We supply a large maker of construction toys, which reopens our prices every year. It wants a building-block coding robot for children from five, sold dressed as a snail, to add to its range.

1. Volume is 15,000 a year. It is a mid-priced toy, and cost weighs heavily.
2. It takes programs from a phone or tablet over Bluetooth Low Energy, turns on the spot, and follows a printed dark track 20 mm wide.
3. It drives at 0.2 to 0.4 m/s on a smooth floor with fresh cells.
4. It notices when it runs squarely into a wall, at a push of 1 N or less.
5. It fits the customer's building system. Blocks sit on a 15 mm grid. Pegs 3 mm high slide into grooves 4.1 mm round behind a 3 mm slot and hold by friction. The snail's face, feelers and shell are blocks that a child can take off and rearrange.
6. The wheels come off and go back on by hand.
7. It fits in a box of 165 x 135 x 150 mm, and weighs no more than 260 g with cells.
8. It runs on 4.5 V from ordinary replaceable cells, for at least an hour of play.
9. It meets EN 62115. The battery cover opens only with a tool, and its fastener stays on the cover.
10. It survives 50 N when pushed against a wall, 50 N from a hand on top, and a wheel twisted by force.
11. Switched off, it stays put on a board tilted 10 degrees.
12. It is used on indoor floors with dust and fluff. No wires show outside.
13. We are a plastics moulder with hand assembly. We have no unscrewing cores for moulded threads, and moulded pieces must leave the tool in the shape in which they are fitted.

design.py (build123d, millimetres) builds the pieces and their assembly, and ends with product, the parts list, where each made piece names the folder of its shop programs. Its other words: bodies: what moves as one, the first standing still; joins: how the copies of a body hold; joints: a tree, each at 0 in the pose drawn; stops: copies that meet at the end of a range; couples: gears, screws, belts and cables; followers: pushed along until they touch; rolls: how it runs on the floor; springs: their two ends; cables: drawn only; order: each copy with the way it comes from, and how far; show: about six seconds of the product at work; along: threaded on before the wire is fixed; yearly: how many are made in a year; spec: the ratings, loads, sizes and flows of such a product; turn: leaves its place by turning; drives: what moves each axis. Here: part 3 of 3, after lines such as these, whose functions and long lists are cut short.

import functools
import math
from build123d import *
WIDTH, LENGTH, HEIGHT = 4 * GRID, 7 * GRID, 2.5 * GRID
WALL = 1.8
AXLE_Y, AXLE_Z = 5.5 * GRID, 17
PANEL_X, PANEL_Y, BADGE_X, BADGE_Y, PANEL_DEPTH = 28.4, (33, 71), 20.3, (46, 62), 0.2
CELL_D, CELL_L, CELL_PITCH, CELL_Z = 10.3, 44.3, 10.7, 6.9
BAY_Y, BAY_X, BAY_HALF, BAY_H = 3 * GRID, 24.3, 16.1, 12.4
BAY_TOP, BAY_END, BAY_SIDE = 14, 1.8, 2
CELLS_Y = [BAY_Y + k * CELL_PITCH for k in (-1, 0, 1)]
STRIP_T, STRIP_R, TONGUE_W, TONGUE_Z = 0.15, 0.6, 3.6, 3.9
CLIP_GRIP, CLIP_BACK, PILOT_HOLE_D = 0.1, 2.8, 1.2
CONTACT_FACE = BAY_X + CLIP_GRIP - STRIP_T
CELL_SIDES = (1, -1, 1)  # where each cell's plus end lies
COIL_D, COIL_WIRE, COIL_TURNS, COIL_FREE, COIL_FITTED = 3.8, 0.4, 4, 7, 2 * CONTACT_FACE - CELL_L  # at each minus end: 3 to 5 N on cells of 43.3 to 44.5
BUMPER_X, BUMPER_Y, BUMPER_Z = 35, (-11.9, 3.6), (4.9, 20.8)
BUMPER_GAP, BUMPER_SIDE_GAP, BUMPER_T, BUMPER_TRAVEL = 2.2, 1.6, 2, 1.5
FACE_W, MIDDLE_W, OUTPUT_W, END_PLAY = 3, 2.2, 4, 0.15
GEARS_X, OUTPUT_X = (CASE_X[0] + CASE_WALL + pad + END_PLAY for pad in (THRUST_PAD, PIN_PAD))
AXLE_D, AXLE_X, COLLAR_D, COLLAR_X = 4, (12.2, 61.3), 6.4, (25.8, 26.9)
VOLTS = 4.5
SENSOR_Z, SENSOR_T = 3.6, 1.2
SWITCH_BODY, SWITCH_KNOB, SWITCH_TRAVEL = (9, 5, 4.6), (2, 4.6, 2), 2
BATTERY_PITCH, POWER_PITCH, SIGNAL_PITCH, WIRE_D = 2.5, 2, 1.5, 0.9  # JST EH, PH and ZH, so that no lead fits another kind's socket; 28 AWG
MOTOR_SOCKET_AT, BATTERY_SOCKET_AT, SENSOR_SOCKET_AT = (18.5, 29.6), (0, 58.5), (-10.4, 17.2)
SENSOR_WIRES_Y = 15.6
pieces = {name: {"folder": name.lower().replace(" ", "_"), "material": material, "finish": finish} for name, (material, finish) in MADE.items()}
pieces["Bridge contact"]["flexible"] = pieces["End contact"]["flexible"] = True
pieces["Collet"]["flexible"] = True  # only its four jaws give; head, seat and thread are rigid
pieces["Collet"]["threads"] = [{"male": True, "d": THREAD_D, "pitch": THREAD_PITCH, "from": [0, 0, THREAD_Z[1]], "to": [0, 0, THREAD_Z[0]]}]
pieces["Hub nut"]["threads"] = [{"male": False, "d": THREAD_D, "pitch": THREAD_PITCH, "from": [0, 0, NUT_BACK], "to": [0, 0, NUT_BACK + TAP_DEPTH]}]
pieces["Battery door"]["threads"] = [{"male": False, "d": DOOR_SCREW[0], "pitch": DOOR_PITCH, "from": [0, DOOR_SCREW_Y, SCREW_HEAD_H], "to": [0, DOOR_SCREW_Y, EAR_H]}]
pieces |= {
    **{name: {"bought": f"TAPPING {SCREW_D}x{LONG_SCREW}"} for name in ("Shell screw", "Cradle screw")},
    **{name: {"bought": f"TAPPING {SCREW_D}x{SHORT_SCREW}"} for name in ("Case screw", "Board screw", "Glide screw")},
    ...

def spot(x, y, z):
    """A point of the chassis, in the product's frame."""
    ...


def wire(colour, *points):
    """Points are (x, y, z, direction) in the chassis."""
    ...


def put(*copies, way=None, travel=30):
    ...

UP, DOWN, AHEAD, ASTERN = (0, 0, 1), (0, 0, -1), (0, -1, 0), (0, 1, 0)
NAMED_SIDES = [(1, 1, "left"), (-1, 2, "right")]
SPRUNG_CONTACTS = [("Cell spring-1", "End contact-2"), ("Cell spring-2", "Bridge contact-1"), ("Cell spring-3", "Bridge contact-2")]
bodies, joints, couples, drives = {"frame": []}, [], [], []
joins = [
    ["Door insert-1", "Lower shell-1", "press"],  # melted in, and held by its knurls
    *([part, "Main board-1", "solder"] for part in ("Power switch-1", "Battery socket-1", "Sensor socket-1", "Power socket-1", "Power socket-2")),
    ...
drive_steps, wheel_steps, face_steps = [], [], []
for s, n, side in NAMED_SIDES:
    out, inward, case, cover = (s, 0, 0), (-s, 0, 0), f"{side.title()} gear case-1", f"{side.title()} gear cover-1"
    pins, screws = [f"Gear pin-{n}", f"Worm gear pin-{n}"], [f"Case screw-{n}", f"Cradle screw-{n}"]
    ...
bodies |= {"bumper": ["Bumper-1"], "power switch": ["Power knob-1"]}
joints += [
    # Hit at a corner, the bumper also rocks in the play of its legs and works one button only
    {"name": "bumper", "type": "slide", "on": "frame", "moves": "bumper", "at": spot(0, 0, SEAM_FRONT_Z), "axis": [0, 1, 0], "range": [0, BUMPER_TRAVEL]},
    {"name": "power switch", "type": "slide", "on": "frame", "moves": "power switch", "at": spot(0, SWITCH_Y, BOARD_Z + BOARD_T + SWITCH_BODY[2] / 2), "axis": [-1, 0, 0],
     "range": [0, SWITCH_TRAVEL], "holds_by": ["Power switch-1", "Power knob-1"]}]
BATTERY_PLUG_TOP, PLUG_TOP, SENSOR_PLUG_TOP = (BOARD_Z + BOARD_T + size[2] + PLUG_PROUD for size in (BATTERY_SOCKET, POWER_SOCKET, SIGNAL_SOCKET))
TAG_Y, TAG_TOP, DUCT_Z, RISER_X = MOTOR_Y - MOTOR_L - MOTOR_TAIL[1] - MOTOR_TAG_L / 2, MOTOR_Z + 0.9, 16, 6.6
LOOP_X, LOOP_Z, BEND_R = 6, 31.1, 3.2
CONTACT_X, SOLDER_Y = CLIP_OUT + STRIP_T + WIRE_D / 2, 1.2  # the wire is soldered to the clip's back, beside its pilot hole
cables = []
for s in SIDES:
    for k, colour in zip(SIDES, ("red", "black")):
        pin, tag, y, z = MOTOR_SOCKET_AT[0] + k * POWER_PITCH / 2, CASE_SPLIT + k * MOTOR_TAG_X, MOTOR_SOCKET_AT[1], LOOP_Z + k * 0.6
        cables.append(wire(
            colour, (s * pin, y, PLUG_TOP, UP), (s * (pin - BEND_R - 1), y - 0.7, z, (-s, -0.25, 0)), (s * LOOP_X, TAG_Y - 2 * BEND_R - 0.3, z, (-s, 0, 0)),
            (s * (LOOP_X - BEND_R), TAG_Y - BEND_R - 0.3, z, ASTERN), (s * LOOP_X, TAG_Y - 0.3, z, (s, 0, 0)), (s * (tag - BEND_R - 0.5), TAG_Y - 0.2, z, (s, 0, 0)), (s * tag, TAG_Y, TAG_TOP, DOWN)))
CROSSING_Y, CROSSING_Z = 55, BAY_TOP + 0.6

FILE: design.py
for s, colour, route in (
        (1, "red", [(CONTACT_X - 3, CELLS_Y[2], BAY_TOP + 3.2, (-1, 0, 0)), (17, CELLS_Y[2] + 1, DUCT_Z, (-1, 0.2, 0)), (RISER_X + BEND_R, 57.5, DUCT_Z, (-1, 0, 0)), (RISER_X, 57.5, DUCT_Z + BEND_R, UP)]),
        (-1, "black", [(-27, CELLS_Y[0] + 3.2, BAY_TOP + 3.2, ASTERN), (-27, 53, 16.8, ASTERN), (-22.5, 57.5, 16.4, (1, 0, 0)), (-RISER_X, CROSSING_Y, CROSSING_Z, (1, 0, 0)),
                       (RISER_X - BEND_R, CROSSING_Y, CROSSING_Z, (1, 0, 0)), (RISER_X, CROSSING_Y, CROSSING_Z + BEND_R, UP)])):
    y = BATTERY_SOCKET_AT[1] + s * BATTERY_PITCH / 2
    cables.append(wire(
        colour, (s * (CONTACT_X - STRIP_T), BAY_Y + s * CELL_PITCH + SOLDER_Y, BAY_TOP - CLIP_BACK + 0.3, UP), (s * CONTACT_X, BAY_Y + s * CELL_PITCH + SOLDER_Y * 0.6, BAY_TOP + 0.2, UP), *route,
        (RISER_X, y, BATTERY_PLUG_TOP, UP), (RISER_X / 2, y, BATTERY_PLUG_TOP + RISER_X / 2, (-1, 0, 0)), (0, y, BATTERY_PLUG_TOP, DOWN)))
for k, colour in enumerate(("red", "yellow", "white", "black")):
    x, y = SENSOR_SOCKET_AT[0] + (k - 1.5) * SIGNAL_PITCH, SENSOR_SOCKET_AT[1]
    cables.append(wire(
        colour, (x, SENSOR_WIRES_Y, SENSOR_Z + SENSOR_T, UP), (x, y - 6.4, DUCT_Z, UP), (x, y - 6.4, SENSOR_PLUG_TOP, UP), (x, y - 3.2, SENSOR_PLUG_TOP + 3.2, ASTERN), (x, y, SENSOR_PLUG_TOP, DOWN)))

product = {
    "name": "Building-block coding robot, snail",
    "yearly": 15000,
    "pieces": pieces,
    "bodies": bodies,
    "joins": joins,
    "joints": joints,
    "couples": couples,
    "drives": drives,
    "stops": [{"joint": "bumper", "at": at, "between": ["Bumper-1", "Lower shell-1"]} for at in (0, BUMPER_TRAVEL)],
    "followers": [{"joint": f"{side} button", "between": [f"Button knob-{n}", "Bumper-1"], "toward": -1} for _, n, side in NAMED_SIDES],
    "springs": [
        *({"copy": f"Cell spring-{n}", "from": ["frame", spot(-s * CONTACT_FACE, y, CELL_Z)], "to": ["frame", spot(s * (COIL_FITTED - CONTACT_FACE), y, CELL_Z)]} for n, (s, y) in enumerate(zip(CELL_SIDES, CELLS_Y), 1)),
        *({"copy": f"Clutch spring-{n}", "from": [f"{side} wheel", spot(s * (OUTPUT_X + OUTPUT_W), AXLE_Y, AXLE_Z)], "to": [f"{side} wheel", spot(s * COLLAR_X[0], AXLE_Y, AXLE_Z)]} for s, n, side in NAMED_SIDES)],
    "rolls": {"along": list(AHEAD), "wheels": [["left wheel", "Tyre-1"], ["right wheel", "Tyre-2"]]},
    "cables": cables,
    "order": [
        put("Lower shell-1"),
        put("Door insert-1", way=DOWN), put("End contact-1", way=UP),
        *({"group": f"contact {n}", "steps": [put(contact), put(spring, way=(s, 0, 0))]} for n, (s, (spring, contact)) in enumerate(zip(CELL_SIDES, SPRUNG_CONTACTS), 1)),
        *(put(f"@contact {n}", way=UP) for n in (1, 2, 3)),
        put("Skid-1", way=DOWN), put("Glide-1", way=DOWN), put("Glide screw-1", way=UP),
        {"group": "track sensor", "steps": [put("Sensor board-1"), put("Infrared emitter-1", "Infrared receiver-1", "Infrared receiver-2", way=DOWN)]},
        put("@track sensor", way=UP), put("Board screw-3", way=UP),
        {"group": "controller", "steps": [
            put("Main board-1"), put("Button-1", "Button knob-1", way=UP), put("Button-2", "Button knob-2", way=UP), put("Power switch-1", "Power knob-1", way=UP),
            put("Power socket-1", "Power socket-2", "Battery socket-1", "Sensor socket-1", way=UP)]},
        put("@controller", way=UP), put("Board screw-1", "Board screw-2", way=UP), put("Battery plug-1", "Sensor plug-1", way=UP),
        *drive_steps, put("Power plug-1", "Power plug-2", way=UP), put("Bumper-1", way=UP),
        put("Upper shell-1", way=UP), put(*(f"Shell screw-{n}" for n in (1, 2, 3, 4)), way=DOWN, travel=40),
        put("Cell ribbon-1", way=DOWN), put("Cell-1", "Cell-2", "Cell-3", way=DOWN),
        {"put": ["Battery door-1"], "turn": {"at": spot(0, BAY_Y - BAY_HALF - BAY_SIDE, WALL), "axis": [1, 0, 0], "angle": -12}, "path": [[0, 3, -0.6], [0, 0, -20]]},
        put("Door screw-1", way=DOWN),
        put("Mouth plate-1", way=UP), put("Mouth label-1", way=AHEAD),
        put("Nose block-1", way=(1, 0, 0), travel=45), put("Cross plate-1", way=(1, 0, 0), travel=50), put("Nose-1", way=(1, 0, 0), travel=45),
        *face_steps, put("Arch-1", way=ASTERN), *wheel_steps],
    "show": [
        {"move": {"power switch": SWITCH_TRAVEL}, "seconds": 0.4}, {"move": {"roll": 200}, "seconds": 1.8}, {"move": {"bumper": BUMPER_TRAVEL}, "seconds": 0.3},
        {"move": {"bumper": 0, "roll": 60}, "seconds": 1.4}, {"move": {"roll": 260}, "seconds": 2}],
    "spec": {"grams": 230, "volts": VOLTS, "size": [147, 120, 134],
             # A child pushes it against a wall, and leans a hand on it.
             "loads": [{"on": "Bumper-1", "newtons": 50, "way": list(ASTERN), "at": spot(0, BUMPER_Y[0], sum(BUMPER_Z) / 2)},
                       {"on": "Upper shell-1", "newtons": 50, "way": list(DOWN), "at": spot(0, sum(BADGE_Y) / 2, HEIGHT)}]},
}
